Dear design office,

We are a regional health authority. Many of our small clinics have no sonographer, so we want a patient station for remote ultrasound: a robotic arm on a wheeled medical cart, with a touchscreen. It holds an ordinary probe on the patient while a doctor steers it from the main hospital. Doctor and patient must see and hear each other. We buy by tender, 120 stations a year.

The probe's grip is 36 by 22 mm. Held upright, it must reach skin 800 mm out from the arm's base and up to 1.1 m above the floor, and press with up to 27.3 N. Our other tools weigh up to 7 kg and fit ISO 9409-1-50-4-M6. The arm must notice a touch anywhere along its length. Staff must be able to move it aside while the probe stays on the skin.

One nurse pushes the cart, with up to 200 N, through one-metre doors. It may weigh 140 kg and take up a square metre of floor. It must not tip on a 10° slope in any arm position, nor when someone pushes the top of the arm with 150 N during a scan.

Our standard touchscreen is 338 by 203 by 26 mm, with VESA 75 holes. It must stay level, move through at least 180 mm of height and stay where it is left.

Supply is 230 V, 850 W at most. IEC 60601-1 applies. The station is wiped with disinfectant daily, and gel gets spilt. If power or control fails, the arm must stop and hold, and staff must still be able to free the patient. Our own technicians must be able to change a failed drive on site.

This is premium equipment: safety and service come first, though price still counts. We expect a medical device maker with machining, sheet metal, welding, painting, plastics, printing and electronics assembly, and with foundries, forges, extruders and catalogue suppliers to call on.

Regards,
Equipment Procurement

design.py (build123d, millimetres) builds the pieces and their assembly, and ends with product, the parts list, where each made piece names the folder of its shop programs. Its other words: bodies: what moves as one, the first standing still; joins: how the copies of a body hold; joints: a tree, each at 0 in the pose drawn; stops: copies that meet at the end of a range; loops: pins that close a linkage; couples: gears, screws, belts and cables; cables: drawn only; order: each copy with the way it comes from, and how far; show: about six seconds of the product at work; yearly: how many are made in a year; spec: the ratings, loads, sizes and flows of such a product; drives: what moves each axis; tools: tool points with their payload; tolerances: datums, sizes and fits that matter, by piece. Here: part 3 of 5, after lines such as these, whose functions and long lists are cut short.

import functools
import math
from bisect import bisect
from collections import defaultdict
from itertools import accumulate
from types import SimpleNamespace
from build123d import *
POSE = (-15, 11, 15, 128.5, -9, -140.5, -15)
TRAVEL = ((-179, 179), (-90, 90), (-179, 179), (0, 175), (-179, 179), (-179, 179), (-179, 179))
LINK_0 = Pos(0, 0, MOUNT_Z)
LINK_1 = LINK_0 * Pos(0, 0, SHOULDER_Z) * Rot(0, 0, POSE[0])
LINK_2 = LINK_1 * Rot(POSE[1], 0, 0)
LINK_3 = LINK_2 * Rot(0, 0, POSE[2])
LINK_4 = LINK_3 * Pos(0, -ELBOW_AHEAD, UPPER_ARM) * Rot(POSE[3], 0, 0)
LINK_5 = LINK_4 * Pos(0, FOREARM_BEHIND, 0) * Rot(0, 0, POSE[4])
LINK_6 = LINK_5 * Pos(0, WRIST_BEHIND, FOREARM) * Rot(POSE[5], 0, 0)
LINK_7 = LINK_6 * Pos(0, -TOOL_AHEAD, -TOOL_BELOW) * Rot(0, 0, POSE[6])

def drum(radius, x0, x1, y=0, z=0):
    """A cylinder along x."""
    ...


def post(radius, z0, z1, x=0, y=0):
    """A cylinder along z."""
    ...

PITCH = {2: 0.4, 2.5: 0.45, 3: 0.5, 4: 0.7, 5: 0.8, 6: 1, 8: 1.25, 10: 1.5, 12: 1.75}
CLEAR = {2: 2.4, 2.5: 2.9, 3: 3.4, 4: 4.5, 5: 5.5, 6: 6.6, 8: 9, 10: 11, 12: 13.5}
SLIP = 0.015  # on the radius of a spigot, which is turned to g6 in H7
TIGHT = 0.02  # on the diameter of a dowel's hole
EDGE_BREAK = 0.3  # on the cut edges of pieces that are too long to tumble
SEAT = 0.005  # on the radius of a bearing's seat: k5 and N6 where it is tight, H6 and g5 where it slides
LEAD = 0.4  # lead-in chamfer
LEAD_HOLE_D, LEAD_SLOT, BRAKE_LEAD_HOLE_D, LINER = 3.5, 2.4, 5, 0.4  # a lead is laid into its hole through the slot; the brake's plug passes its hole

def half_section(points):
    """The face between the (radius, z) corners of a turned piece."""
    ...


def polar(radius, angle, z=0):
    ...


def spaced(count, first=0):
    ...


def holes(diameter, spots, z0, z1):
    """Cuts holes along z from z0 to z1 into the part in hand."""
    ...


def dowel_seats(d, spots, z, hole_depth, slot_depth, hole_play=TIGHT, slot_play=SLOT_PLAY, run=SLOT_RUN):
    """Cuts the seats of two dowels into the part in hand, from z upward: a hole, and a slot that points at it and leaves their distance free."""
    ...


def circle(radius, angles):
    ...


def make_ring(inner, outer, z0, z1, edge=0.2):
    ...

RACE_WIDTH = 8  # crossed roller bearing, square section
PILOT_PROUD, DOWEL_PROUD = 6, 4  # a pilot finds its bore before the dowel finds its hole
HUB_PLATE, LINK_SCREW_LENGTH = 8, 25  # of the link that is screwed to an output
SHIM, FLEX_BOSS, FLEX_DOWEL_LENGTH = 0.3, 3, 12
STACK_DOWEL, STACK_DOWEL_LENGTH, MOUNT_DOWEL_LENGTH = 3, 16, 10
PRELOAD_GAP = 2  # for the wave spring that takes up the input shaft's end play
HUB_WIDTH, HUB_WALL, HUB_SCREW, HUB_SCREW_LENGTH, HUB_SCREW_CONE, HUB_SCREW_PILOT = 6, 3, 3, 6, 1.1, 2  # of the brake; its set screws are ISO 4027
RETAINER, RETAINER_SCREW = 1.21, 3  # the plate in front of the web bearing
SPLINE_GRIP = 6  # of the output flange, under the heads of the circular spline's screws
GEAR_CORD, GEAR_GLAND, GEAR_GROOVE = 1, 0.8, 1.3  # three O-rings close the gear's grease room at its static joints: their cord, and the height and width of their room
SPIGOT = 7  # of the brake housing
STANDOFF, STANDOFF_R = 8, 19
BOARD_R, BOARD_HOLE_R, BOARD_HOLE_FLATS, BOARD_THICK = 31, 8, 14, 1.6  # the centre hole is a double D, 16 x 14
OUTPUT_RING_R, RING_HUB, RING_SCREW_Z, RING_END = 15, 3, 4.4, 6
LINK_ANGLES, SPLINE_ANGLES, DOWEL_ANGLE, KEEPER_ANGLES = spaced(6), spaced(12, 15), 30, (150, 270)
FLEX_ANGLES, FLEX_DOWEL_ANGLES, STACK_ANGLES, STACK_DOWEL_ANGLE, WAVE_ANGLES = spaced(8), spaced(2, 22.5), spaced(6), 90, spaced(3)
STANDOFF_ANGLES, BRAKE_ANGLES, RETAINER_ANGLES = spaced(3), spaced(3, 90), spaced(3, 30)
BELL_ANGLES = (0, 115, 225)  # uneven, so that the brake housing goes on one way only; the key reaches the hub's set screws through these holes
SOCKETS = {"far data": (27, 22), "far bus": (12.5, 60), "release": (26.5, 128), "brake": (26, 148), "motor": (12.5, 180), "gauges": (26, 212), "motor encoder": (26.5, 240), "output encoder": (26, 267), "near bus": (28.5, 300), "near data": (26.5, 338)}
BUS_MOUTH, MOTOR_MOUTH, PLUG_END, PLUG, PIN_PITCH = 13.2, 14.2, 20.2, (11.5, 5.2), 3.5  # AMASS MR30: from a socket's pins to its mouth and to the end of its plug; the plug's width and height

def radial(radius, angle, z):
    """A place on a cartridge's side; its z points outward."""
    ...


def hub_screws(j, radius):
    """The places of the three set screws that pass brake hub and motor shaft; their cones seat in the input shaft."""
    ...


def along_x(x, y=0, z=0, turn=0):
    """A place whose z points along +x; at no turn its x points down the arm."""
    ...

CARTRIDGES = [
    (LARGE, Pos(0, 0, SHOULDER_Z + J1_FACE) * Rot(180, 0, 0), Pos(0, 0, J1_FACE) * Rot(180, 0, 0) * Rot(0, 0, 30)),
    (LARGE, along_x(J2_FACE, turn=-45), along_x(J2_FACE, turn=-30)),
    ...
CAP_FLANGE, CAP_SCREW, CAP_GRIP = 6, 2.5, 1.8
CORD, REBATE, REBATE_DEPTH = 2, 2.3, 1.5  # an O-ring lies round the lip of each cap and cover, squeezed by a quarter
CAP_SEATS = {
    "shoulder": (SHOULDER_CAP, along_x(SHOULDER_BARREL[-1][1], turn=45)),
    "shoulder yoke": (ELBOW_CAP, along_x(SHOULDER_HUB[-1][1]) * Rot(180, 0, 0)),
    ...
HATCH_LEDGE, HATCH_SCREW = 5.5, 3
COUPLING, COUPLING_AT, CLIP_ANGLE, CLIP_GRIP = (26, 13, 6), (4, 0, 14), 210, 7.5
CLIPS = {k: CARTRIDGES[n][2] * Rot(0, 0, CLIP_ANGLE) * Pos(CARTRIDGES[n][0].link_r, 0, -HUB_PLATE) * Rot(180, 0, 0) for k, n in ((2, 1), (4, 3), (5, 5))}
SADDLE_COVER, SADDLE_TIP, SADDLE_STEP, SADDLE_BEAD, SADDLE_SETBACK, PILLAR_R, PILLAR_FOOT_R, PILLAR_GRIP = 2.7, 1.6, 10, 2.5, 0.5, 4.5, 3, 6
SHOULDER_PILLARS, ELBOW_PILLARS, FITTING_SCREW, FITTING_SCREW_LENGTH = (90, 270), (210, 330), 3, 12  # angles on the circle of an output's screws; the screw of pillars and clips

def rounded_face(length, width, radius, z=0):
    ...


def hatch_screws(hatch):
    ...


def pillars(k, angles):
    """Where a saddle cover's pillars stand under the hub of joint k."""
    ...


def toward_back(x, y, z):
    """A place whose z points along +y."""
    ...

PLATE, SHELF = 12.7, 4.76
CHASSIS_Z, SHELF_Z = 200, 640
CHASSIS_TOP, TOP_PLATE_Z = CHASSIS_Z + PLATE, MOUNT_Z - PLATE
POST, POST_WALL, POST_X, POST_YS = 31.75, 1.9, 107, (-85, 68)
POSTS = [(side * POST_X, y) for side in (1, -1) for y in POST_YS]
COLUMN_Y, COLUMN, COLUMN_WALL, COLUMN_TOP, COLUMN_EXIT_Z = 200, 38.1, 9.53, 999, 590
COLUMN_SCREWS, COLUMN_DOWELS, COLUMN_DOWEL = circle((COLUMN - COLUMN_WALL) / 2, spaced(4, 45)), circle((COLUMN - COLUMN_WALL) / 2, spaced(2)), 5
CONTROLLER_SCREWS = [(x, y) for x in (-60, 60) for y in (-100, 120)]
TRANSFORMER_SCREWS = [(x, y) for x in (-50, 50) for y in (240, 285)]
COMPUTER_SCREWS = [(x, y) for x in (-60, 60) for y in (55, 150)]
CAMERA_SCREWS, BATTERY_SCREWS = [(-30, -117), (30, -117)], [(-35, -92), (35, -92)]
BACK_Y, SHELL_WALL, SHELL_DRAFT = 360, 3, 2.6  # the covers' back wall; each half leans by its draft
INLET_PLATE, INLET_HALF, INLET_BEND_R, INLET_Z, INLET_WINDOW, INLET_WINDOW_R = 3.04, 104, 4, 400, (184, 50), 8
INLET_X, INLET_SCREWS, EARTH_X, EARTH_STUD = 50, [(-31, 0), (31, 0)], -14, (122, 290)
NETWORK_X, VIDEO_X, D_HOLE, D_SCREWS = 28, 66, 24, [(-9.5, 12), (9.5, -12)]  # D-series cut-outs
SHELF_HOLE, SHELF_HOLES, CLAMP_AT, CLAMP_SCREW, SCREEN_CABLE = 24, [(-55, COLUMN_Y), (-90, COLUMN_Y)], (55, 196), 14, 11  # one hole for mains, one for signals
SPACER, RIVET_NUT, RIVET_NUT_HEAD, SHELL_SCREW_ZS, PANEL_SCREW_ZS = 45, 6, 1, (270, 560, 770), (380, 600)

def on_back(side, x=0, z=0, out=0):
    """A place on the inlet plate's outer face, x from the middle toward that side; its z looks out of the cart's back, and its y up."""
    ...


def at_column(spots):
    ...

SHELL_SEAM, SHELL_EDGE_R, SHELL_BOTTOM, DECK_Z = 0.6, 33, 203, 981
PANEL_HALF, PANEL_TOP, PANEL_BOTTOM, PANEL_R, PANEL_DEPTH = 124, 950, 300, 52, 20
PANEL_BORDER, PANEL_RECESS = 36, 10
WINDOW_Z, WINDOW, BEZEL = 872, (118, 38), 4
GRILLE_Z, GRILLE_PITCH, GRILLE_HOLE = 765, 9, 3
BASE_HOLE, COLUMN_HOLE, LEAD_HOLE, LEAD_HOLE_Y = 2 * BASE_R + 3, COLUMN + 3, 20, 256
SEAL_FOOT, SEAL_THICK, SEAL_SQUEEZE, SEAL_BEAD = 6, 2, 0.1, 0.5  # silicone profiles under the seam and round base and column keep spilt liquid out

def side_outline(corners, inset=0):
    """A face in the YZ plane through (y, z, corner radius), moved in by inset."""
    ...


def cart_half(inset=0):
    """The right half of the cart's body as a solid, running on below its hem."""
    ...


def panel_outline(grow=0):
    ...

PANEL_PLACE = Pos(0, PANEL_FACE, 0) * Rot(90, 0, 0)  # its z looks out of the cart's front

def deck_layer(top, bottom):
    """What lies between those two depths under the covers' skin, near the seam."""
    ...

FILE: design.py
@functools.cache
def seam_seals():
    """A T-profile, cut into lengths from the front panel to the inlet plate; its web fills the seam, and a bead on its foot presses under the left cover."""
    openings = [(0, BASE_HOLE / 2 + 2 * SEAL_SQUEEZE), (COLUMN_Y, COLUMN_HOLE / 2 + 2 * SEAL_SQUEEZE)]
    strip = lambda half: Pos(0, 100, SHELF_Z + SHELF + 1) * Box(2 * half, 600, 400, align=(Align.CENTER, Align.CENTER, Align.MIN), mode=Mode.PRIVATE)
    across = lambda y, half: Pos(0, y, 900) * Box(40, 2 * half, 300, mode=Mode.PRIVATE)
    web = (deck_layer(0.5, SHELL_WALL) & strip(SHELL_SEAM / 2 + SEAL_SQUEEZE)) - [across(y, r) for y, r in openings]
    foot = (deck_layer(SHELL_WALL, SHELL_WALL + SEAL_THICK) & strip(SEAL_FOOT)) - [across(y, r + SEAL_FOOT) for y, r in openings]
    bead = (deck_layer(SHELL_WALL - SEAL_BEAD, SHELL_WALL + SEAL_THICK) & Pos(-4, 0, 0) * strip(1)) - [across(y, r + SEAL_FOOT) for y, r in openings]
    return (web + foot + bead - [across(LEAD_HOLE_Y, LEAD_HOLE / 2 + 3), Solid.extrude(PANEL_PLACE * panel_outline(2), Vector(0, 40, 0))]).solids().sort_by(Axis.Y)


def make_seam_seal(k):
    with BuildPart() as part:
        add(seam_seals()[k])
    return part.part


@functools.cache
def panel_body(inset=0):
    """The front panel as a solid behind z = 0: a border round a sunk field."""
    slope = 35
    with BuildPart() as part:
        extrude(Pos(0, 0, -PANEL_DEPTH) * panel_outline(-inset), amount=PANEL_DEPTH - inset, taper=4)
        fillet(part.faces().sort_by(Axis.Z)[-1].edges(), 9 - inset)
        field = Pos(0, 0, -inset) * panel_outline(-PANEL_BORDER + inset * math.tan(math.radians(45 - slope / 2)))
        extrude(-field, amount=PANEL_RECESS, taper=slope, mode=Mode.SUBTRACT)
        levels = part.faces().filter_by(Axis.Z).sort_by(Axis.Z)
        fillet(levels[-1].inner_wires()[0].edges(), 7 - inset)
        fillet(part.faces().filter_by(Axis.Z).sort_by(Axis.Z)[1].edges(), 4 + inset)
    return part.solid()


def grille():
    return [((i + k % 2 / 2) * GRILLE_PITCH, GRILLE_Z + k * GRILLE_PITCH) for k in range(-4, 5) for i in range(-6, 7 - k % 2)]


def panel_screws():
    return [(x, z) for x in (-POST_X, POST_X) for z in PANEL_SCREW_ZS]


def make_front_panel():
    with BuildPart() as part:
        add(panel_body())
        add(panel_body(SHELL_WALL), mode=Mode.SUBTRACT)
        with BuildSketch():
            with Locations((0, WINDOW_Z)):
                SlotOverall(*WINDOW)
        extrude(amount=-PANEL_DEPTH, mode=Mode.SUBTRACT)
        holes(GRILLE_HOLE, grille(), -PANEL_DEPTH, 0)
        holes(CLEAR[4] + 0.5, panel_screws(), -PANEL_DEPTH, 0)
    return part.part


def make_window():
    with BuildPart() as part:
        with BuildSketch():
            SlotOverall(WINDOW[0] + 12, WINDOW[1] + 12)
        extrude(amount=2)
    return part.part


def make_window_bezel():
    with BuildPart() as part:
        with BuildSketch():
            SlotOverall(*(size - 0.6 for size in WINDOW))
            SlotOverall(*(size - 2 * BEZEL for size in WINDOW), mode=Mode.SUBTRACT)
        extrude(amount=SHELL_WALL)
    return part.part


def make_microphone():
    with BuildPart() as part:
        revolve(half_section([(0, -7), (5.5, -7), (5.5, 0), (2, 0), (2, -1), (0, -1)]), Axis.Z)
    return part.part


def make_speaker():
    with BuildPart() as part:
        revolve(half_section([(0, -6), (10, -6), (28, -1), (28, 0), (33, 0), (33, -3), (16, -12), (16, -22), (0, -22)]), Axis.Z)
    return part.part


# ---------------------------------------------------------------- Console and handle
CONSOLE_HALF, CONSOLE_TOP, CONSOLE_WALL, CONSOLE_DRAFT, CONSOLE_PLATE = 141, 1042, 3, 2, 6.35
CONSOLE_FLOOR = COLUMN_TOP + CONSOLE_PLATE
CONSOLE_SIDE = [(79, 890, 0), (82, 985, 8), (150, CONSOLE_TOP, 20), (287, CONSOLE_TOP, 12), (292, 890, 0)]
CONSOLE_HEM = [(50, 925, 0), (92, 925, 0), (152, CONSOLE_FLOOR, 10), (320, CONSOLE_FLOOR, 0), (320, 870, 0), (50, 870, 0)]
CONSOLE_SCREWS = [(x, y) for x in (-115, 115) for y in (226, 266)]
STOP_AT, CONSOLE_HOLE = (70, 252), 14
RELEASE_AT = (-70, 252)  # a flush button that frees the elbow's brake
HANDLE, HANDLE_WALL, HANDLE_BEND, HANDLE_HALF, HANDLE_DEPTH, HANDLE_START, HANDLE_DROOP = 31.75, 1.5, 80, 240, 320, 60, 4  # behind the swing arm
HANDLE_PLACE = Pos(0, 192, CONSOLE_FLOOR + HANDLE / 2) * Rot(-HANDLE_DROOP, 0, 0)


def console_body(inset=0):
    """The console as a solid, running on below its hem."""
    lean = Pos(CONSOLE_HALF - inset, 0, CONSOLE_FLOOR) * Rot(0, 90 - CONSOLE_DRAFT, 0)
    with BuildPart() as part:
        extrude(side_outline(CONSOLE_SIDE, inset), amount=2 * CONSOLE_HALF, both=True)
        split(bisect_by=Plane(lean), keep=Keep.BOTTOM)
        split(bisect_by=Plane(Rot(0, 0, 180) * lean), keep=Keep.BOTTOM)
        fillet([e for side in part.faces().filter_by(lambda f: abs(f.normal_at().X) > 0.9) for e in side.edges() if e.center().Z > 900], 5 - inset)
    return part.solid()


def below_console():
    """What shapes the console's lower edge: its hem, the cart's deck, and the notches for the handle."""
    deck = Pos(0, 0, 0.5) * cart_half()
    with BuildSketch(Plane.YZ) as notch:
        with Locations((HANDLE_PLACE.position.Y, HANDLE_PLACE.position.Z)):
            Circle(HANDLE / 2 + 0.5)
            Trapezoid(HANDLE + 3.2, 20, 87, align=(Align.CENTER, Align.MAX))
    across = [extrude(outline, amount=CONSOLE_HALF + 40, both=True, mode=Mode.PRIVATE) for outline in (side_outline(CONSOLE_HEM), notch.sketch)]
    return [*across, deck, mirror(deck, Plane.YZ, mode=Mode.PRIVATE)]


def make_console():
    under, foot = CONSOLE_TOP - CONSOLE_WALL, (Align.CENTER, Align.CENTER, Align.MIN)
    with BuildPart() as part:
        add(console_body())
        add([console_body(CONSOLE_WALL), *below_console()], mode=Mode.SUBTRACT)
        with Locations(*[(x, y, CONSOLE_FLOOR) for x, y in CONSOLE_SCREWS]):
            Cone(4.6, 5.2, under + 1 - CONSOLE_FLOOR, align=foot)
            Cone(2.4, 2, under - CONSOLE_FLOOR, align=foot, mode=Mode.SUBTRACT)
        holes(5, CONSOLE_SCREWS, CONSOLE_FLOOR, CONSOLE_FLOOR + 9)
        holes(22.3, [STOP_AT, RELEASE_AT], under - 1, CONSOLE_TOP)
    return part.part


def make_console_plate():
    with BuildPart() as part:
        with BuildSketch():
            with Locations((0, 222)):
                RectangleRounded(2 * CONSOLE_HALF - 4, 128, 8)
        extrude(amount=CONSOLE_PLATE)
        holes(CLEAR[5], at_column(COLUMN_SCREWS), 0, CONSOLE_PLATE)
        dowel_seats(COLUMN_DOWEL, at_column(COLUMN_DOWELS), 0, CONSOLE_PLATE, CONSOLE_PLATE)
        holes(CONSOLE_HOLE, [(0, COLUMN_Y)], 0, CONSOLE_PLATE)
        holes(CLEAR[4], CONSOLE_SCREWS, 0, CONSOLE_PLATE)
    return part.part


def make_handle():
    with BuildPart() as part:
        with BuildLine() as path:
            FilletPolyline((HANDLE_START, 0), (HANDLE_HALF, 0), (HANDLE_HALF, HANDLE_DEPTH), (-HANDLE_HALF, HANDLE_DEPTH), (-HANDLE_HALF, 0), (-HANDLE_START, 0), radius=HANDLE_BEND)
        with BuildSketch(Plane.YZ.offset(HANDLE_START)):
            Circle(HANDLE / 2)
            Circle(HANDLE / 2 - HANDLE_WALL, mode=Mode.SUBTRACT)
        sweep(path=path.wire())
    return part.part


def make_stop_button():
    """The panel's face is z = 0."""
    with BuildPart() as part:
        revolve(half_section([(0, -26), (11, -26), (11, 0), (14, 0), (14, 3), (9, 4), (9, 9), (15, 9, 1), (15, 17, 3), (0, 19)]), Axis.Z)
    return part.part


def make_release_button():
    with BuildPart() as part:
        revolve(half_section([(0, -26), (11, -26), (11, 0), (12.5, 0), (12.5, 1.5, 0.8), (8.5, 1.5), (8.5, 0.8), (0, 0.8)]), Axis.Z)
    return part.part


def make_stop_nut():
    return make_ring(11, 14.5, -CONSOLE_WALL - 5, -CONSOLE_WALL, 0.5)


# ---------------------------------------------------------------- The screen's swing arm
SWING_POSE = (10, 0, 69, 2)  # link, knuckle, lift, and the screen's tilt
SWING_Z, SWING_HEIGHT, SWING_LENGTH, SWING_WIDTH = 863, 54, 296, 30
BUSH_R, BUSH_FLANGE, COLLAR_HEIGHT = 21, 2, 15
DISC_R, DISC, STACK = 13, 1.5, 6.2  # friction discs; six disc springs in series, 7.5 high when free, press each with 850 N
PIN, PIN_R, PIN_SLOT, PIN_SEAT = 6, 16.5, 6, 13  # each stop pin runs in an arc
SWING_PIN, SWING_PIN_Z = 8, SWING_HEIGHT - 4.5  # across the column, in two notches of the link
PIVOT_BUSH, BUSH_TIGHT = (5, 20), 0.04
SLEEVE_R, FORK_PLAY = 10, 0.5  # a loose sleeve in the rear cheek passes the springs' force to the lift's discs
SHOULDER_SCREW = {6: (5, 9.5, 10, 4.5, 3), 8: (6, 11, 13, 5.5, 4)}  # ISO 7379: thread, its length, head, its height, key
KNUCKLE_SCREW, LIFT_SCREW, LEVEL_SCREW, TILT_SCREW, SWING_RECESS = 50, 40, 40, 16, 22  # lengths of the shoulders; each is tightened on its shoulder, and the springs' travel takes up wear
SWING_RECESS_D = 18  # round the disc springs
SWING_TRAVEL, KNUCKLE_TRAVEL, LIFT_TRAVEL, TILT_TRAVEL = (-10, 20), (-40, 50), (15, 80), (-92.5, 28)  # folded back to both stops, the gas spring stays 11 off the handle
KNUCKLE_HEIGHT, KNUCKLE_HALF, LIFT_PIVOT = 70, 23, (36, 31)
LIFT_LENGTH, LIFT_DEPTH, LIFT_THICK, LIFT_FLUTE, LIFT_FLUTE_Y = 292, 46, 26, 4, 12
# A parallel link in a groove of the lift arm keeps the screen level; its two pins are also the arm's stops.
LINK_PIN_ANGLE, LINK_WIDTH, LINK_THICK, GROOVE, GROOVE_FLOOR = -40, 11, 4.76, 5.4, 7.3
LINK_PIN = polar(PIN_R, LINK_PIN_ANGLE)
# A gas spring of 200 N behind the arm carries the screen's weight, to within 1.6 N m over the whole lift
SPRING_FOOT, SPRING_HEAD, SPRING_Z, SPRING_EYE, SPRING_TUBE, SPRING_ROD = polar(24, -62), 170, -28, 8, 95, 105
LEVEL_WIDTH, LEVEL_HEIGHT, LEVEL_SIZE, BRACKET, BRACKET_LEG, VESA = 101, 31.75, 25.4, 2.28, 26, 75
TIE_X = 110
SCREEN, SCREEN_SOCKET = (338, 203, 26), (48, 16)  # the socket in its lower edge: x and z
SCREEN_PLUG = Pos(SCREEN_SOCKET[0], -SCREEN[1] / 2, SCREEN_SOCKET[1])
TOUCH_PLUG, USB_C = SCREEN_PLUG * Pos(-21, 0, 0), (8.3, 2.5)  # USB type C
VIDEO_PLUG = SCREEN_PLUG * Pos(0, -46, 0) * Rot(0, 0, -20)
SWING_LINK = Pos(0, COLUMN_Y, SWING_Z) * Rot(0, 0, SWING_POSE[0])
KNUCKLE = SWING_LINK * Pos(SWING_LENGTH, 0, SWING_HEIGHT + DISC) * Rot(0, 0, SWING_POSE[1])
LIFT_AXIS = KNUCKLE * Pos(LIFT_PIVOT[0], 0, LIFT_PIVOT[1]) * Rot(90, 0, 0)  # its z looks at the viewer
LIFT_ARM = LIFT_AXIS * Rot(0, 0, SWING_POSE[2])
LIFT_LINK = LIFT_AXIS * Pos(LINK_PIN) * Rot(0, 0, SWING_POSE[2])
LEVEL_BAR = LIFT_ARM * Pos(LIFT_LENGTH, 0, LIFT_THICK / 2 + DISC + LEVEL_SIZE / 2) * Rot(0, 0, -SWING_POSE[2])
SCREEN_BACK = LEVEL_BAR * Rot(-SWING_POSE[3], 0, 0) * Pos(0, 0, BRACKET_LEG + BRACKET)
SPRING_LINE = Vector(polar(SPRING_HEAD, SWING_POSE[2])) - Vector(SPRING_FOOT)
GAS_SPRING = LIFT_AXIS * Pos(*SPRING_FOOT[:2], SPRING_Z) * Rot(0, 0, math.degrees(math.atan2(SPRING_LINE.Y, SPRING_LINE.X)))  # from its lower eye, along x
BRACKET_HALF = LEVEL_WIDTH / 2 + DISC
VESA_HOLES = [(x * VESA / 2, y * VESA / 2) for x in (-1, 1) for y in (-1, 1)]  # VESA 75


def stop_arc(angles, z, x=0, depth=PIN_SLOT):
    """Cuts the arc in which a stop pin runs between two angles, from z upward."""
    first, last = min(angles) + 0.6, max(angles) - 0.6
    with_ends = [Vector(x, 0, z) + Vector(p) for p in circle(PIN_R, (first, (first + last) / 2, last))]
    extrude(Face(Wire([Edge.make_three_point_arc(*with_ends)]).offset_2d(PIN / 2 + 0.2)), amount=depth, dir=(0, 0, 1), mode=Mode.SUBTRACT)


def swing_notches():
    """The corners of the two notches in which the column's pin runs."""
    flank = lambda angle, side: [tuple(Vector(r, side * (SWING_PIN / 2 + 0.02)).rotate(Axis.Z, angle))[:2] for r in (10, 40)[::-side]]
    return [flank(middle - SWING_TRAVEL[1], -1) + flank(middle - SWING_TRAVEL[0], 1) for middle in (90, 270)]


def make_pivot_bush():
    return make_ring(4.06, PIVOT_BUSH[0] + BUSH_TIGHT, 0, PIVOT_BUSH[1], 0)

def make_swing_link():
    with BuildPart() as part:
        with BuildSketch() as outline:
            Circle(29)
            with Locations((SWING_LENGTH, 0)):
                Circle(20)
            with Locations((SWING_LENGTH / 2, 0)):
                Rectangle(SWING_LENGTH, SWING_WIDTH)
            fillet(outline.vertices().filter_by(lambda v: abs(abs(v.Y) - SWING_WIDTH / 2) < 0.01), 12)
        extrude(amount=SWING_HEIGHT)
        with BuildSketch():
            with Locations((SWING_LENGTH / 2 + 3, 0)):
                SlotOverall(SWING_LENGTH - 66, SWING_WIDTH - 8)
        extrude(amount=SWING_HEIGHT - 10, mode=Mode.SUBTRACT)
        holes(2 * BUSH_R, [(0, 0)], 0, SWING_HEIGHT)
        holes(SWING_RECESS_D, [(SWING_LENGTH, 0)], 0, SWING_RECESS)
        for end in (0, -1):
            chamfer(part.faces().sort_by(Axis.Z)[end].edges(), EDGE_BREAK)
        with BuildSketch(Plane.XZ.offset(SWING_WIDTH / 2), Plane.XZ.offset(-SWING_WIDTH / 2)):
            with Locations((SWING_LENGTH / 2, 18)):
                SlotOverall(SWING_LENGTH - 90, 7)
        extrude(amount=1, both=True, mode=Mode.SUBTRACT)
        holes(2 * PIVOT_BUSH[0], [(SWING_LENGTH, 0)], 0, SWING_HEIGHT)
        holes(PIN - TIGHT, [(SWING_LENGTH - PIN_R, 0)], SWING_HEIGHT - PIN_SEAT - 2, SWING_HEIGHT)
        with BuildSketch(Plane.XY.offset(SWING_HEIGHT)):
            for corners in swing_notches():
                Polygon(*corners, align=None)
        extrude(amount=2 * (SWING_PIN_Z - SWING_HEIGHT), mode=Mode.SUBTRACT)
        with Locations(along_x(-24, 0, SWING_HEIGHT - 8)):
            Cylinder(3, 12, mode=Mode.SUBTRACT)
    return part.part


def make_swing_bush():
    with BuildPart() as part:
        revolve(half_section([(COLUMN / 2 + 0.1, -BUSH_FLANGE), (26, -BUSH_FLANGE), (26, 0), (BUSH_R + BUSH_TIGHT, 0), (BUSH_R + BUSH_TIGHT, 40, 0.5), (COLUMN / 2 + 0.1, 40)]), Axis.Z)
    return part.part


def make_collar():
    with BuildPart() as part:
        add(make_ring(COLUMN / 2, 28.5, 0, COLLAR_HEIGHT, 0.5))
        with Locations(along_x(-24, 0, COLLAR_HEIGHT / 2)):
            Cylinder(3, 12, mode=Mode.SUBTRACT)
    return part.part


def make_set_screw(d=6, length=10, key=3):
    with BuildPart() as part:
        revolve(half_section([(0, -length), (d / 2, -length, 0.1 * d), (d / 2, 0), (0, 0)]), Axis.Z)
        with BuildSketch():
            RegularPolygon(key / 2, 6, major_radius=False)
        extrude(amount=-d / 2, mode=Mode.SUBTRACT)
    return part.part


@functools.cache
def make_shoulder_screw(d, length):
    thread_d, thread_length, head, height, key = SHOULDER_SCREW[d]
    tip, shoulder = -length - thread_length, d / 2 - SLIP
    with BuildPart() as part:
        revolve(half_section([(0, tip), (thread_d / 2, tip, 0.6), (thread_d / 2, -length), (shoulder, -length), (shoulder, 0), (head / 2, 0), (head / 2, height, 0.6), (0, height)]), Axis.Z)
        with BuildSketch(Plane.XY.offset(height)):
            RegularPolygon(key / 2, 6, major_radius=False)
        extrude(amount=-0.6 * height, mode=Mode.SUBTRACT)
    return part.part


def pivot_seat(place, depth, thread_depth=15):
    """Cuts a shoulder screw's pilot bore and tapped hole, along the place's z."""
    add([place * post(4, 0, depth), place * post(3, 0, depth + thread_depth)], mode=Mode.SUBTRACT)


def make_knuckle():
    x, z = LIFT_PIVOT
    with BuildPart() as part:
        with BuildSketch(Plane.XZ) as outline:
            with BuildLine():
                Polyline((x, 0), (-21, 0), (-21, KNUCKLE_HEIGHT), (x - 13, KNUCKLE_HEIGHT))
                TangentArc((x - 13, KNUCKLE_HEIGHT), polar_at(LIFT_PIVOT, z, 30), tangent=(1, 0))
                RadiusArc(polar_at(LIFT_PIVOT, z, 30), (x, 0), z)
            make_face()
            fillet(outline.vertices().group_by(Axis.X)[0].sort_by(Axis.Y)[-1], 4)
        extrude(amount=KNUCKLE_HALF, both=True)
        with BuildSketch():
            with Locations((x + 24, FORK_PLAY / 2)):
                RectangleRounded(100, LIFT_THICK + 2 * DISC + FORK_PLAY, 7)
        extrude(amount=KNUCKLE_HEIGHT, mode=Mode.SUBTRACT)
        pivot_seat(Location(), KNUCKLE_SCREW - STACK - (SWING_HEIGHT - SWING_RECESS) - DISC)
        stop_arc([180 - a for a in KNUCKLE_TRAVEL], 0)
        with Locations(toward_back(x + LINK_PIN[0], 0, z + LINK_PIN[1])):
            Cylinder((PIN - TIGHT) / 2, 2 * KNUCKLE_HALF, mode=Mode.SUBTRACT)
        with Locations(toward_back(x, KNUCKLE_HALF / 2, z)):
            Cylinder(SLEEVE_R, KNUCKLE_HALF, mode=Mode.SUBTRACT)
        with Locations(toward_back(x, -KNUCKLE_HALF / 2, z)):
            Cylinder(3, KNUCKLE_HALF, mode=Mode.SUBTRACT)
        with Locations(toward_back(x + SPRING_FOOT[0], KNUCKLE_HALF / 2, z + SPRING_FOOT[1])):
            Cylinder(2.5, KNUCKLE_HALF, mode=Mode.SUBTRACT)
    return part.part


def polar_at(centre, radius, angle):
    return tuple(c + p for c, p in zip(centre, polar(radius, angle)))


def make_pivot_cap():
    """A dome over the tip of the lift's screw."""
    with BuildPart() as part:
        with BuildSketch(Plane.XZ):
            with BuildLine():
                Polyline((0, 9.5), (0, 4), (3.2, 4), (3.2, 0), (19, 0), (19, 2.5))
                TangentArc((0, 9.5), (19, 2.5), tangent=(1, 0))
            make_face()
        revolve(axis=Axis.Z)
    return part.part


def make_pressure_sleeve():
    with BuildPart() as part:
        add(make_ring(4.05, SLEEVE_R - 0.05, 0, LIFT_SCREW - LIFT_THICK - 2 * DISC - STACK, LEAD))
    return part.part


def make_lift_arm():
    pin_angles = [LINK_PIN_ANGLE - a for a in LIFT_TRAVEL]
    with BuildPart() as part:
        with BuildSketch():
            with Locations((LIFT_LENGTH / 2, 0)):
                SlotCenterToCenter(LIFT_LENGTH, LIFT_DEPTH)
        extrude(amount=LIFT_THICK / 2, both=True)
        with BuildSketch(Plane.XY.offset(-LIFT_THICK / 2)):  # hollow behind, on both sides of the gas spring's screw
            for start, end in ((28, SPRING_HEAD - 10), (SPRING_HEAD + 10, LIFT_LENGTH - 28)):
                with Locations(((start + end) / 2, 7)):
                    SlotOverall(end - start, 22)
        extrude(amount=LIFT_THICK - 5, mode=Mode.SUBTRACT)
        chamfer(part.faces().sort_by(Axis.Z)[-1].outer_wire().edges(), 2)
        with BuildSketch(Plane.XY.offset(LIFT_THICK / 2)):
            with Locations((LIFT_LENGTH / 2, LIFT_FLUTE_Y)):
                SlotOverall(LIFT_LENGTH - 60, LIFT_FLUTE)
        extrude(amount=-1, mode=Mode.SUBTRACT)
        for x in (0, LIFT_LENGTH):
            stop_arc(pin_angles, -LIFT_THICK / 2, x, LIFT_THICK)
        back, *_, front = part.faces().sort_by(Axis.Z)
        chamfer([*back.edges(), *front.inner_wires().edges()], EDGE_BREAK)
        with Locations((LIFT_LENGTH / 2, -GROOVE_FLOOR, 0)):
            Box(LIFT_LENGTH + LIFT_DEPTH, LIFT_DEPTH / 2, GROOVE, align=(Align.CENTER, Align.MAX, Align.CENTER), mode=Mode.SUBTRACT)
        with BuildSketch(Plane.YZ.offset(-LIFT_DEPTH / 2)):  # breaks both lips of the groove
            with Locations((-LIFT_DEPTH / 2, 0)):
                RegularPolygon(GROOVE / 2 + EDGE_BREAK, 4)
        extrude(amount=LIFT_LENGTH + LIFT_DEPTH, mode=Mode.SUBTRACT)
        holes(2 * PIVOT_BUSH[0], [(0, 0), (LIFT_LENGTH, 0)], -LIFT_THICK / 2, LIFT_THICK / 2)
        holes(5, [(SPRING_HEAD, 0)], -LIFT_THICK / 2, 0)
    return part.part


def make_lift_link():
    with BuildPart() as part:
        with BuildSketch():
            with Locations((LIFT_LENGTH / 2, 0)):
                SlotCenterToCenter(LIFT_LENGTH, LINK_WIDTH)
        extrude(amount=LINK_THICK)
        holes(PIN + 0.03, [(0, 0), (LIFT_LENGTH, 0)], 0, LINK_THICK)
    return part.part


def make_gas_spring(length, radius, bore=0):
    """The rod or the tube: an eye at the origin, and a round body along x."""
    with BuildPart() as part:
        Cylinder(6, SPRING_EYE)
        add([drum(3, 4, 12), drum(radius, 12, length)])
        holes(6.1, [(0, 0)], -SPRING_EYE / 2, SPRING_EYE / 2)
        if bore:
            add(drum(bore, 16, length), mode=Mode.SUBTRACT)
    return part.part


def make_cable_tie():
    """Round the lift arm and the screen's cables."""
    with BuildPart() as part:
        with BuildSketch(Plane.YZ.offset(TIE_X)):
            band = Face(Wire.make_polygon([(y, side * z, 0) for side, order in ((1, 1), (-1, -1)) for y, z in ((LIFT_DEPTH / 2, LIFT_THICK / 2), (-LIFT_DEPTH / 2, LIFT_THICK / 2), (-LIFT_DEPTH / 2 - 18, 6))[::order]]))
            offset(band, 1, kind=Kind.ARC)
            add(band, mode=Mode.SUBTRACT)
        extrude(amount=4.5)
    return part.part


def make_level_bar():
    """Behind the screen."""
    with BuildPart() as part:
        Box(LEVEL_WIDTH, LEVEL_HEIGHT, LEVEL_SIZE)
        pivot_seat(Pos(0, 0, -LEVEL_SIZE / 2), LEVEL_SCREW - STACK - LIFT_THICK - DISC, LEVEL_SIZE)
        holes(PIN - TIGHT, [LINK_PIN], -LEVEL_SIZE / 2, LEVEL_SIZE / 2)
        for side in (1, -1):
            pivot_seat(Pos(side * LEVEL_WIDTH / 2, 0, 0) * Rot(0, -side * 90, 0), TILT_SCREW - STACK - BRACKET - DISC)
    return part.part


def make_screen_bracket():
    """A bent channel."""
    outer, pivot = BRACKET_HALF + BRACKET, BRACKET + BRACKET_LEG
    with BuildPart() as part:
        with BuildSketch(Plane.XZ) as channel:
            Rectangle(2 * outer, pivot + 12, align=(Align.CENTER, Align.MAX))
            fillet(channel.vertices().group_by(Axis.Y)[-1], 2 * BRACKET + 0.5)
            with Locations((0, -BRACKET)):
                Rectangle(2 * BRACKET_HALF, 60, align=(Align.CENTER, Align.MAX), mode=Mode.SUBTRACT)
            fillet(channel.vertices().filter_by(lambda v: abs(v.Y + BRACKET) < 0.01), BRACKET + 0.5)
        extrude(amount=47, both=True)
        with BuildSketch(Plane.YZ):
            Polygon((-47, 1), (-47, -10), (-14, -18), (-11, -pivot - 5), (-4, -pivot - 12), (4, -pivot - 12), (11, -pivot - 5), (14, -18), (47, -10), (47, 1), align=None)
        extrude(amount=outer, both=True, mode=Mode.INTERSECT)
        holes(CLEAR[4], VESA_HOLES, -BRACKET, 0)
        with Locations(along_x(0, 0, -pivot)):
            Cylinder(4.15, 2 * outer, mode=Mode.SUBTRACT)
    return part.part


def make_screen_case():
    with BuildPart() as part:
        with BuildSketch():
            RectangleRounded(SCREEN[0], SCREEN[1], 13)
        extrude(amount=SCREEN[2])
        chamfer(part.faces().sort_by(Axis.Z)[0].edges(), 12)
        fillet(part.faces().sort_by(Axis.Z)[-1].edges(), 2)
        extrude(rounded_face(SCREEN[0] - 11, SCREEN[1] - 11, 7.5, SCREEN[2]), amount=-2, mode=Mode.SUBTRACT)
        holes(4, VESA_HOLES, 0, 8)
        with Locations(SCREEN_PLUG):
            Box(14, 16, 4.5, mode=Mode.SUBTRACT)
        with BuildSketch(TOUCH_PLUG * Rot(90, 0, 0)):
            SlotOverall(*USB_C)
        extrude(amount=-7, mode=Mode.SUBTRACT)
    return part.part


def make_touch_plug():
    """An angled USB plug, whose lead leaves toward the back."""
    with BuildPart() as part:
        with BuildSketch(Plane.XZ):
            with Locations((0, -4)):
                RectangleRounded(12, 16, 3)
        extrude(amount=9)
        with BuildSketch(Plane.XZ):
            SlotOverall(*(size + 0.04 for size in USB_C))
        extrude(amount=-6.5)
    return part.part


def make_screen_plug():
    """An angled adapter that hangs from the screen's socket."""
    with BuildPart() as part:
        Box(14.04, 7, 4.54, align=(Align.CENTER, Align.MIN, Align.CENTER))
        with BuildSketch():
            with Locations((0, -19)):
                Rectangle(18, 38)
            with Locations(SCREEN_PLUG.inverse() * VIDEO_PLUG * Pos(-5, 0)):
                RectangleRounded(30, 22, 4)
        extrude(amount=5, both=True)
        with Locations(SCREEN_PLUG.inverse() * VIDEO_PLUG * Pos(10, 0, 0)):
            Box(16, 14, 4.5, mode=Mode.SUBTRACT)
    return part.part


def make_video_plug():
    with BuildPart() as part:
        with BuildSketch():
            with Locations((31, 0)):
                RectangleRounded(40, 24, 5)
        extrude(amount=6, both=True)
        with Locations((7, 0, 0)):
            Box(8, 14.04, 4.54)
    return part.part


def make_screen_glass():
    with BuildPart() as part:
        extrude(rounded_face(SCREEN[0] - 13.4, SCREEN[1] - 13.4, 6.3, SCREEN[2]), amount=-2)
        with BuildSketch(Plane.XY.offset(SCREEN[2])):
            Rectangle(282, 146)
        extrude(amount=-0.3, mode=Mode.SUBTRACT)
    return part.part


# ---------------------------------------------------------------- Where each copy stands, what carries it, and in which order it goes in
PLACES, BODIES, PIECES = defaultdict(list), defaultdict(list), {}
JOINTS, STOPS, JOINS, COUPLES, DRIVES, CABLES = [], [], [], [], [], []
ORIGIN, FLIP = Location(), Rot(180, 0, 0)
UP, DOWN, BACK = (0, 0, 1), (0, 0, -1), (0, 1, 0)
LINKS = [LINK_0, LINK_1, LINK_2, LINK_3, LINK_4, LINK_5, LINK_6, LINK_7]
LINK_BODIES = ["cart", "shoulder", "shoulder yoke", "upper arm", "elbow yoke", "forearm", "wrist", "flange"]
WHITE, SILVER, BLACK, STEEL = "#f1f1ee paint", "#d2d2cf paint", "black plastic", "steel"
CAST, ALLOY, HARD_ALLOY, TEMPERED, MILD = "aluminium A356", "aluminium 6061-T6", "aluminium 7075-T6", "alloy steel 42CrMo4", "mild steel S235"


def xyz(vector):
    return [round(v, 4) for v in vector]


def point(place, at=(0, 0, 0)):
    return xyz((place * Pos(*at)).position)


def heading(place, way=UP):
    return xyz((place * Pos(*way)).position - place.position)


def copy(name, body, place, **entry):
    PIECES.setdefault(name, entry)
    PLACES[name].append(place)
    BODIES[body].append(f"{name}-{len(PLACES[name])}")
    return BODIES[body][-1]


def made(name, body, place, material, finish, **more):
    return copy(name, body, place, folder=name.lower().replace(" ", "_"), material=material, finish=finish, **more)


def bought(name, body, place, sold_as, finish=STEEL, material="steel", **more):
    return copy(name, body, place, bought=sold_as, finish=finish, material=material, **more)


# Screws in tapped metal are set in medium thread locker, which also seals the holes that go through; it is not listed as a join
def screws(d, length, body, places, button=False):
    return [copy(f"{'Button screw' if button else 'Screw'} M{d}x{length}", body, p, bought=f"{'ISO7380' if button else 'ISO4762'} M{d}x{length}") for p in places]


def o_ring(bore, cord, body, place):
    return copy(f"O-ring {bore:g}x{cord}", body, place, bought=f"ORING {bore:g}x{cord}", material="rubber NBR")


def dowels(d, length, body, places):
    return [copy(f"Dowel {d}x{length}", body, p, bought=f"ISO2338 {d}x{length}") for p in places]


def on(place, spots, z, turn=ORIGIN):
    return [place * Pos(p[0], p[1], z) * turn for p in spots]


def thread(d, spots, z0, z1, male=False, pitch=None):
    return [{"male": male, "d": d, "pitch": pitch or PITCH[d], "from": xyz((p[0], p[1], z0)), "to": xyz((p[0], p[1], z1))} for p in spots]


def put(names, place=None, way=UP, travel=40, **more):
    """A step of the order: the copies come from that way of that place."""
    step = {"put": [names] if isinstance(names, str) else list(names), **more}
    return step if place is None else {**step, "from": heading(place, way), "travel": travel}


def drive_in(names, travel=30):
    """Screws go in along their own axis."""
    piece, number = names[0].rsplit("-", 1)
    return put(names, PLACES[piece][int(number) - 1], UP, travel)


def join(how, first, *others):
    JOINS.extend([first, other, how] for other in others)


def hinge(name, base, moves, place, way=UP, **more):
    JOINTS.append({"name": name, "type": "hinge", "on": base, "moves": moves, "at": point(place), "axis": heading(place, way), **more})


def set_by_hand(name, base, moves, place, travel, holds_by, ends, way=UP):
    """A friction pivot; ends: the two copies that meet at each end of its travel."""
    hinge(name, base, moves, place, way, range=travel, holds_by=holds_by)
    STOPS.extend({"joint": name, "at": angle, "between": pair} for angle, pair in zip(travel, ends))


def ball_bearing(number, place, inner_body, outer_body):
    return [copy(f"Bearing {number} {ring}", body, place, bought=f"BEARING {number}") for ring, body in (("inner", inner_body), ("outer", outer_body))]


def socket_place(j, name):
    """A flat socket on the board; its x points out of its mouth."""
    radius, angle = SOCKETS[name]
    return Pos(*polar(radius, angle, j.board_z + BOARD_THICK)) * Rot(0, 0, angle + (180 if name.startswith("near") else 0))


# Both encoders are zeroed on the bench, with the cartridge's two dowels in a fixture. With the set screws of output ring and brake hub undone, it comes apart down to gear, seals and sensor.
# The gear is meshed in the open: flexspline, then circular spline, then the wave generator. The output flange goes on when the mesh has been seen to be centred.
def fit_cartridge(k):
    """Places joint k's cartridge. Gives the group that builds it on the bench, its mounting screws and its output screws."""
    j, seat, output = CARTRIDGES[k]
    name, fixed, turning, rotor = f"J{k + 1}", LINK_BODIES[k], LINK_BODIES[k + 1], f"J{k + 1} rotor"
    host = k + 1 if k in (2, 4, 5) else k  # J3, J5 and J6 ride in the link that they turn
    guest = 2 * k + 1 - host
    case, out, c, o = LINK_BODIES[host], LINK_BODIES[guest], LINKS[host] * seat, LINKS[guest] * output
    gear_set = f"strain wave reducer component set, size {j.gear}, 100:1, long cup with {2 * j.flex_bore:g} mm bore"
    main = f"crossed roller bearing {2 * j.race}x{2 * j.race_out}x{RACE_WIDTH}"
    motor = f"frameless motor {2 * j.stator:g} mm, 48 V, {j.motor_nm} Nm at {j.motor_amps} A"
    brake = f"spring-applied brake, 24 V, {j.brake_nm} Nm"
    grams = dict(zip(("spline", "flex", "wave", "stator", "rotor", "brake", "main"), j.grams))

    flange = made(f"{j.name} output flange", out, o, HARD_ALLOY, "aluminium")
    inner_plate = made(f"{j.name} inner plate", out, o, HARD_ALLOY, "aluminium")
    hollow = made(f"{j.name} hollow shaft", out, o, ALLOY, "aluminium")
    outer_plate = made(f"{j.name} outer plate", case, c, HARD_ALLOY, "aluminium")
    gear_housing = made(f"{j.name} gear housing", case, c, ALLOY, "aluminium")
    sensor = made(f"{j.name} torque sensor", case, c, HARD_ALLOY, "aluminium")
    plate = made(f"{j.name} mounting plate", case, c, "steel C45", STEEL)
    motor_housing = made(f"{j.name} motor housing", case, c, ALLOY, "aluminium")
    retainer = made(f"{j.name} bearing retainer", case, c * Pos(0, 0, j.web_z - RETAINER), MILD, "blackened steel")
    bell = made(f"{j.name} brake housing", case, c, ALLOY, "aluminium")
    shaft = made(f"{j.name} input shaft", rotor, c, TEMPERED, STEEL)
    motor_shaft = made(f"{j.name} motor shaft", rotor, c, "steel C45", STEEL)
    board = made("Drive board", case, c * Pos(0, 0, j.board_z), "FR4", "green plastic")

    main_rings = [bought(f"{j.name} main bearing {ring}", body, at, main, grams=grams["main"] / 2) for ring, body, at in (("inner", out, o), ("outer", case, c))]
    main_seal = bought(f"{j.name} main seal", case, c, f"rotary lip seal {2 * j.race + 5}x{2 * j.race + 11}x3", "black rubber", "rubber NBR")
    gear_seal = bought(f"{j.name} gear seal", case, c, f"rotary lip seal {2 * j.journal:g}x{2 * j.lip_out:g}x{j.lip_width}", "black rubber", "rubber NBR")
    circlip = bought(f"{j.name} circlip", rotor, c, f"circlip without lugs for a DIN 471 groove, {2 * j.journal:g}x{j.clip[2]}", "blackened steel", "spring steel", flexible=True)
    spline = bought(f"{j.name} circular spline", out, o, gear_set, grams=grams["spline"], threads=thread(j.spline_screw, circle(j.spline_r, SPLINE_ANGLES), j.gear_z, j.gear_z + j.spline_width))
    size = f"M{j.spline_screw}x{j.spline_length}"
    spline_screws = [bought(f"Sealing screw {size}", out, p, f"socket cap screw {size}, 12.9, with an O-ring under its head", "blackened steel", threads=thread(j.spline_screw, [(0, 0)], 0, -j.spline_length, True))
                     for p in on(o, circle(j.spline_r, SPLINE_ANGLES), j.gear_z - SPLINE_GRIP, FLIP)]
    inner_seal = o_ring(2 * j.rebate, GEAR_CORD, out, o * Pos(0, 0, j.race_z + GEAR_GLAND / 2))
    outer_seal = o_ring(round(2 * j.groove), GEAR_CORD, case, c * Pos(0, 0, j.race_z - 1 + GEAR_GLAND / 2))
    rim_seal = o_ring(2 * j.ledge, GEAR_CORD, case, c * Pos(0, 0, j.sensor_z - GEAR_GLAND / 2))
    flex = bought(f"{j.name} flexspline", case, c, gear_set, grams=grams["flex"])
    wave = bought(f"{j.name} wave generator", rotor, c, gear_set, grams=grams["wave"])
    shim = bought(f"{j.name} friction shim", case, c, f"diamond friction shim {2 * j.plate:g} mm")
    rim_shim = bought(f"{j.name} rim shim", case, c, f"diamond friction shim {2 * j.body - 0.6:g} mm")
    preload = bought(f"{j.name} preload spring", out, o, f"wave spring for a {2 * j.seat:g} mm bearing, 100 N at {PRELOAD_GAP} mm", material="spring steel", grams=2)
    gauges = bought(f"{j.name} strain gauges", case, c, "strain gauge full bridge on foil, 1000 ohm", "#c98a2b plastic", "PET", grams=1)
    stator = bought(f"{j.name} stator", case, c, motor, "copper", grams=grams["stator"])
    magnets = bought(f"{j.name} rotor", rotor, c, motor, grams=grams["rotor"])
    brake_body = bought(f"{j.name} brake", case, c, brake, "blackened steel", grams=grams["brake"], threads=thread(3, circle(j.brake - 4, BRAKE_ANGLES), j.tail_z, j.tail_z - 6.5))
    hub_threads = [{"male": False, "d": HUB_SCREW, "pitch": PITCH[HUB_SCREW], "from": point(p, (0, 0, HUB_WALL)), "to": point(p)} for p in hub_screws(j, j.hub)]
    brake_hub = bought(f"{j.name} brake hub", rotor, c, f"splined hub with three set screw holes for {brake}", threads=hub_threads)
    set_screws = [bought("Hub screw", rotor, c * p, f"set screw with cone point ISO 4027 M{HUB_SCREW}x{HUB_SCREW_LENGTH}", "blackened steel", threads=thread(HUB_SCREW, [(0, 0)], 0, HUB_SCREW_CONE - HUB_SCREW_LENGTH, True))
                  for p in hub_screws(j, j.journal + HUB_SCREW_LENGTH - HUB_SCREW_CONE)]
    motor_ring = bought(f"{j.name} motor encoder ring", rotor, c, f"magnetic encoder ring {2 * j.brake - 1:g} mm", "blackened steel")
    ring_thread = {"male": False, "d": 2, "pitch": PITCH[2], "from": [j.tube + RING_HUB, 0, j.rear_z + RING_SCREW_Z], "to": [j.tube, 0, j.rear_z + RING_SCREW_Z]}
    output_ring = bought(f"{j.name} output encoder ring", out, o, f"absolute magnetic encoder ring on a hub, bore {2 * j.tube:g}", "blackened steel", threads=[ring_thread])
    ring_screw = copy("Set screw M2x3", out, o * radial(j.tube - SEAT + RING_HUB, 0, j.rear_z + RING_SCREW_Z), bought="ISO4026 M2x3")
    head_places = [c * j.motor_head, c * j.output_head]
    heads = [bought("Read head", case, p, "magnetic encoder read head, 5 V, SSI", BLACK, "PBT-GF30", grams=2) for p in head_places]
    standoffs = [bought("Standoff", case, p, "hexagon standoff M2.5x8, male and female", "brass", "brass", threads=thread(2.5, [(0, 0)], 0, -4.5, True) + thread(2.5, [(0, 0)], STANDOFF, 2)) for p in on(c, circle(STANDOFF_R, STANDOFF_ANGLES), j.rear_z)]
    front = ball_bearing(j.input_bearing, c * Pos(0, 0, j.front_z), rotor, out)
    web = ball_bearing(j.input_bearing, c * Pos(0, 0, j.web_z), rotor, case)
    tail = ball_bearing(j.tail_bearing, c * Pos(0, 0, j.tail_z), out, case)
    liner = bought(f"{j.name} shaft liner", out, o, f"flanged PTFE sleeve {2 * j.bore:g} mm, cable guard", "#f4f4f0 plastic", "PTFE")
    bush = lambda hole, r, angle, z, length: bought(f"Lead bush {length:g}", case, c * Rot(0, 0, angle) * Pos(r, 0, z + length), f"slit rubber cable bush for a {hole} mm hole, {length:g} long", "black rubber", "rubber EPDM")
    lead_bushes = [*(bush(LEAD_HOLE_D, j.lead_r, a, j.bell_z, SPIGOT + 2) for a in j.lead_angles), bush(BRAKE_LEAD_HOLE_D, j.brake_lead_r, SOCKETS["brake"][1], j.tail_z, j.rear_z - j.tail_z)]
    bus_grommet = bought("Bus grommet", case, c * Pos(0, 0, j.board_z) * Rot(0, 0, SOCKETS["near bus"][1]), "split strain relief grommet with five holes, for a double D 16x14", "black rubber", "rubber EPDM")
    mouths = {lead: c * socket_place(j, lead) * Pos(MOTOR_MOUTH if lead == "motor" else BUS_MOUTH, 0, 0) for lead in ("motor", "near bus", "far bus")}
    plugs = {lead: bought("Motor plug" if lead == "motor" else "Bus plug", case, at, f"AMASS MR30-{'M' if lead == 'motor' else 'FB'} three-pole plug, 15 A, 30 A peak", "#e3b923 plastic", "PA6", grams=2) for lead, at in mouths.items()}
    dowel = dowels(j.dowel, j.dowel_length, out, on(o, circle(j.link_r, [DOWEL_ANGLE]), -DOWEL_PROUD))
    flex_dowels = dowels(j.flex_dowel, FLEX_DOWEL_LENGTH, case, on(c, circle(j.flex_r, FLEX_DOWEL_ANGLES), j.head_z - FLEX_DOWEL_LENGTH))
    stack_dowel = dowels(STACK_DOWEL, STACK_DOWEL_LENGTH, case, on(c, circle(j.stack_r, [STACK_DOWEL_ANGLE]), j.web_z + 1 - STACK_DOWEL_LENGTH))
    mount_dowel = dowels(j.mount_dowel, MOUNT_DOWEL_LENGTH, case, on(c, [j.mount_dowel_spot], j.seat_z + DOWEL_PROUD - MOUNT_DOWEL_LENGTH))

    join("press", shaft, front[0], web[0])
    join("press", motor_housing, web[1])
    join("press", bell, tail[1], *lead_bushes)
    join("press", plate, gear_seal, *flex_dowels)
    join("press", sensor, *flex_dowels)
    join("press", flex, flex_dowels[0])
    join("press", outer_plate, main_seal)
    join("press", flange, *dowel)
    join("press", gear_housing, *stack_dowel, *mount_dowel)
    join("press", board, bus_grommet)
    join("glue", motor_shaft, magnets, motor_ring, brake_hub)  # retaining compound
    join("glue", motor_housing, stator)
    join("glue", hollow, flange)
    join("glue", sensor, gauges)

    way = -1 if k == 0 else 1  # J1's cartridge hangs upside down
    hinge(name, fixed, turning, c, (0, 0, way), range=[limit - POSE[k] for limit in TRAVEL[k]])
    hinge(rotor, case, rotor, c, (0, 0, way if host == k else -way))
    COUPLES.append({"follows": rotor, "drive": name, "ratio": 101, "between": [wave, spline], "unit": True})
    DRIVES.append({"joint": name, "by": [stator, magnets], "rated": j.rated, "peak": j.peak, "speed": j.speed, "brake": True})

    ahead, behind = (lambda names, travel=40: put(names, c, DOWN, travel)), (lambda names, travel=40: put(names, c, UP, travel))
    steps = [
        {"group": f"{name} sensor", "steps": [
            put(plate), ahead(gear_seal), behind(flex_dowels), behind(flex), behind(shim), behind(sensor), behind(gauges), drive_in(screws(j.flex_screw, j.flex_length, case, on(c, circle(j.flex_r, FLEX_ANGLES), j.head_z)))]},
        {"group": f"{name} motor", "steps": [
            put(motor_housing), ahead(web), ahead(retainer), drive_in(screws(RETAINER_SCREW, 6, case, on(c, circle(j.retainer_r, RETAINER_ANGLES), j.web_z - RETAINER, FLIP), button=True)), behind(stator, 60)]},
        {"group": f"{name} input", "steps": [put(shaft), behind(wave, 110), drive_in(screws(3, 8, rotor, on(c, circle(j.wave_r, WAVE_ANGLES), j.gear_z + 4)), 110), ahead(front)]},
        {"group": f"{name} motor shaft", "steps": [put(motor_shaft), ahead(magnets, 50), behind(motor_ring), behind(brake_hub)]},
        {"group": f"{name} output", "steps": [put(flange), ahead(dowel), behind(liner), behind(hollow, 165), behind(preload, 145)]},
        {"group": f"{name} brake", "steps": [
            put(bell), ahead(tail), ahead(brake_body), drive_in(screws(3, 8, case, on(c, circle(j.brake - 4, BRAKE_ANGLES), j.tail_z + 3.5))), ahead(heads[0]), drive_in(screws(2, 6, case, [head_places[0] * Pos(0, 0, 2)]))]},
        put(gear_housing), behind(stack_dowel), behind(mount_dowel, 50), behind(rim_shim), behind(rim_seal), behind(f"@{name} sensor", 50), ahead(spline), ahead(f"@{name} input", 130), put(circlip, in_place="opened"), behind(f"@{name} motor", 70),
        drive_in(screws(j.stack_screw, j.stack_length, case, on(c, circle(j.stack_r, STACK_ANGLES), j.web_z + 1)), 80),
        behind(f"@{name} motor shaft", 60), *(put(screw, path=[heading(c, polar(HUB_SCREW_LENGTH + 1, a)), heading(c, (0, 0, 15))]) for screw, a in zip(set_screws, BELL_ANGLES)),
        ahead(f"@{name} output", 165), drive_in(spline_screws), ahead(main_rings), ahead([inner_seal, outer_seal]), ahead(inner_plate),
        drive_in(screws(3, 12, out, on(o, circle(j.link_r, KEEPER_ANGLES), j.race_z - 4, FLIP))), ahead(outer_plate), ahead(main_seal),
        drive_in(screws(3, 8, case, on(c, circle(j.mount_r, j.keeper_angles), j.race_z - 4, FLIP))), behind(f"@{name} brake", 60),
        *(drive_in(screws(2.5, 8, case, [c * radial(j.shell, a, j.bell_z + SPIGOT / 2)])) for a in BELL_ANGLES), behind(lead_bushes),
        behind(output_ring), drive_in([ring_screw], 12), behind(heads[1]), drive_in(screws(2, 6, case, [head_places[1] * Pos(0, 0, 2)])), behind(standoffs), behind(board),
        drive_in(screws(2.5, 6, case, on(c, circle(STANDOFF_R, STANDOFF_ANGLES), j.board_z + BOARD_THICK))), behind(bus_grommet),
        *(put(plugs[lead], path=[heading(at, (6, 0, 0)), heading(at, (0, 0, 20))]) for lead, at in mouths.items())]
    mount = screws(j.mount_screw, j.mount_length, case, on(c, circle(j.mount_r, j.mount_angles), j.race_z - 4, FLIP))
    link = screws(j.link_screw, LINK_SCREW_LENGTH, out, on(o, circle(j.link_r, LINK_ANGLES), -HUB_PLATE, FLIP))
    return SimpleNamespace(j=j, case=case, out=out, c=c, o=o, link=link, bench={"group": f"{name} cartridge", "steps": steps}, seat=[put(f"@{name} cartridge", c, DOWN, 180), drive_in(mount, 40)])


def fit_cap(seat, name, k):
    cap, place = CAP_SEATS[seat][0], LINKS[k] * CAP_SEATS[seat][1]
    seal = o_ring(2 * cap[2], CORD, LINK_BODIES[k], place * Pos(0, 0, CORD / 2 - REBATE_DEPTH))
    return [put(seal, place), put(made(name, LINK_BODIES[k], place, "PA12", WHITE), place), drive_in(screws(CAP_SCREW, 6, LINK_BODIES[k], on(place, circle(cap[1], spaced(4)), CAP_GRIP)))]


def fit_cover(name, hatch, k, bore):
    place = LINKS[k] * hatch[2]
    seal = bought(f"{name} seal", LINK_BODIES[k], place * Pos(0, 0, CORD / 2 - REBATE_DEPTH), f"O-ring of {CORD} mm cord, {bore} mm bore before it is laid in its rebate", "black rubber", "rubber NBR")
    return [put(seal, place), put(made(name, LINK_BODIES[k], place, "PA12", WHITE), place), drive_in(screws(HATCH_SCREW, 6, LINK_BODIES[k], on(place, hatch_screws(hatch), 2)))]


def fit_saddle_cover(name, k, angles, away):
    """Goes in when the yoke has been screwed to its roll joint and that joint's lead lies in the neck. The sealant over the screws' heads is not drawn"""
    body, place = LINK_BODIES[k], LINKS[k]
    cover = made(f"{name} saddle cover", body, place, "PA12", WHITE)
    bead = bought(f"{name} saddle bead", body, place, "polyurethane adhesive sealant", "#f1f1ee rubber", "TPU")
    join("glue", bead, cover, CASTINGS[k])
    heads = [place * Pos(x, y, z - PILLAR_GRIP) * FLIP for x, y, z in pillars(k, angles)]
    path = [Vector(away).normalized() * SADDLE_BEAD, (SADDLE_COVER + SADDLE_SETBACK + 0.2, 0, 0), away, (150, 0, 0)]
    return [put(cover, path=[heading(place, move) for move in path]), drive_in(screws(FITTING_SCREW, FITTING_SCREW_LENGTH, body, heads), 100), put(bead, in_place="poured")]


def fit_coupling(k):
    """Two bus leads are coupled in front of a cap's opening, pushed in through it, and pressed into their clip."""
    body, place = LINK_BODIES[k], LINKS[k] * CLIPS[k]
    clip = made("Coupling clip", body, place, "PA12", "#f4f4f0 plastic")
    coupling = bought("Bus coupling", body, place * Pos(COUPLING_AT), "latching in-line plug and socket with removable crimp contacts, three of 15 A and five of 2 A", BLACK, "PA6", grams=6)
    join("snap", clip, coupling)
    return [put(clip, path=[heading(place, move) for move in ((0, 0, 6), (-10, 0, 0), (0, 0, 70))]), drive_in(screws(FITTING_SCREW, FITTING_SCREW_LENGTH, body, [place * Pos(0, 0, CLIP_GRIP)]), 70),
            put(coupling, path=[heading(place, move) for move in ((0, 0, 8), (-25, 0, 0), (0, 0, 70))])]


def fit_plugs(name, diameter, spots, k, turn=ORIGIN):
    plugs = [bought(name, LINK_BODIES[k], LINKS[k] * Pos(*p) * turn, f"ribbed blanking plug {diameter}", "#f1f1ee plastic", "LDPE") for p in spots]
    join("press", CASTINGS[k], *plugs)
    return drive_in(plugs)


# The frame, its legs and the electrical units
frame = lambda name, place: made(name, "cart", place, MILD, "light grey paint")
chassis, posts = frame("Chassis plate", Pos(0, 0, CHASSIS_Z)), [frame("Post", Pos(x, y, CHASSIS_TOP)) for x, y in POSTS]
shelf, top_plate = frame("Shelf", Pos(0, 0, SHELF_Z)), frame("Top plate", Pos(0, 0, TOP_PLATE_Z))
inlet_plate = frame("Inlet plate", ORIGIN)
for member in (chassis, shelf, top_plate):
    join("weld", member, *posts)  # MAG fillet welds
join("weld", inlet_plate, chassis, shelf)
ORDER = [put(chassis), put(posts, ORIGIN), put(shelf, ORIGIN, UP, 200), put(top_plate, ORIGIN), put(inlet_plate, ORIGIN, BACK)]

column = made("Column", "cart", Pos(0, COLUMN_Y, CHASSIS_TOP), ALLOY, "aluminium")
foot_dowels, head_dowels = (dowels(COLUMN_DOWEL, 16, "cart", on(ORIGIN, at_column(COLUMN_DOWELS), z)) for z in (CHASSIS_TOP - 6, COLUMN_TOP - 10))
join("press", column, *foot_dowels, *head_dowels)

UNITS = [
    ("Computer", SHELF_Z + SHELF, COMPUTER_SCREWS, 5, SHELF, "fanless computer 230 V 60 W with video capture, two network ports, audio and 12 V 3 A output", 1500, (0, 1, 0)),
    ("Controller", CHASSIS_TOP, CONTROLLER_SCREWS, 6, PLATE, "arm controller, 230 V in, 48 V 15 A out and 24 V 5 A out, both fused and both cut by two safety contactors in series, with braking shunt, precharge, timed safety relay and fan", 11000, (0, -1, 0)),
    ("Release battery", SHELF_Z + SHELF, BATTERY_SCREWS, 5, SHELF, "alkaline battery pack 24 V 1 Ah in a case, with a 1 A fuse and four terminals", 260, (0, -1, 0)),
    ("Transformer", CHASSIS_TOP, TRANSFORMER_SCREWS, 6, PLATE, "medical isolating transformer in case, 230 V 1000 VA, with thermal cut-out", 9500, (1, 0, 0)),
]
for title, z, spots, d, under, sold_as, grams, way in UNITS:
    unit = bought(title, "cart", Pos(0, 0, z), sold_as, "dark grey paint", grams=grams, threads=thread(d, spots, 0, 12))
    ORDER += [put(unit, ORIGIN, way, 320), drive_in(screws(d, 20 if d == 6 else 12, "cart", on(ORIGIN, spots, z - under, FLIP)))]
ORDER += [{"group": "column", "steps": [put(column), put(foot_dowels, ORIGIN, DOWN), put(head_dowels, ORIGIN)]}, put("@column", ORIGIN, UP, 450), drive_in(screws(5, 25, "cart", on(ORIGIN, at_column(COLUMN_SCREWS), CHASSIS_Z, FLIP)))]
INLET, NETWORK, VIDEO = on_back(1, INLET_X, INLET_Z), on_back(-1, NETWORK_X, INLET_Z), on_back(-1, VIDEO_X, INLET_Z)
inlet = bought("Mains inlet", "cart", INLET, "IEC 60320 C14 inlet 250 V 6 A with switch, two fuses and medical filter", BLACK, "PA6 V0", grams=90)
ORDER += [put(inlet, INLET, UP, 45), drive_in(screws(3, 6, "cart", on(INLET, INLET_SCREWS, 3)))]
for title, at, sold_as in (("Network socket", NETWORK, "D-series RJ45 feed-through with 4 kV medical network isolator"), ("Video socket", VIDEO, "D-series HDMI feed-through")):
    ORDER += [put(bought(title, "cart", at, sold_as, BLACK, "PA6 V0", grams=25), at, UP, 45), drive_in(screws(3, 6, "cart", on(at, D_SCREWS, 2)))]
boot = bought("Inlet boot", "cart", INLET, "insulating boot for a C14 inlet", "black rubber", "rubber EPDM")
join("press", inlet, boot)  # stretched on by 5%
STUD = Pos(*EARTH_STUD, CHASSIS_TOP)  # beside the transformer; the washer's teeth bite into a patch that is left bare
toothed, lug = bought("Toothed washer", "cart", STUD, "toothed lock washer DIN 6798 M5"), bought("Earth lug", "cart", STUD * Pos(0, 0, 0.6), "ring terminal M5 for the earth wire", "brass", "brass")
grommet = lambda name, place, hole: bought(name, "cart", place, f"cable grommet for a {hole} mm hole", "black rubber", "rubber EPDM")
CLAMP = Pos(*CLAMP_AT, SHELF_Z + SHELF)
ORDER += [put(boot, INLET, DOWN, 30), put(toothed, STUD), put(lug, STUD), drive_in(screws(5, 12, "cart", [STUD * Pos(0, 0, 1.6)])), put([grommet("Shelf grommet", Pos(*at, SHELF_Z), SHELF_HOLE) for at in SHELF_HOLES], ORIGIN),
          put(bought("Cable clamp", "cart", CLAMP, f"P-clip, cable clamp for {SCREEN_CABLE} mm", BLACK, "PA6"), ORIGIN), drive_in(screws(4, 6, "cart", [CLAMP * Pos(CLAMP_SCREW, 0, 1.5)]))]
CASTOR = "twin-wheel swivel castor 100 mm with brake, M12 stem, 100 kg"
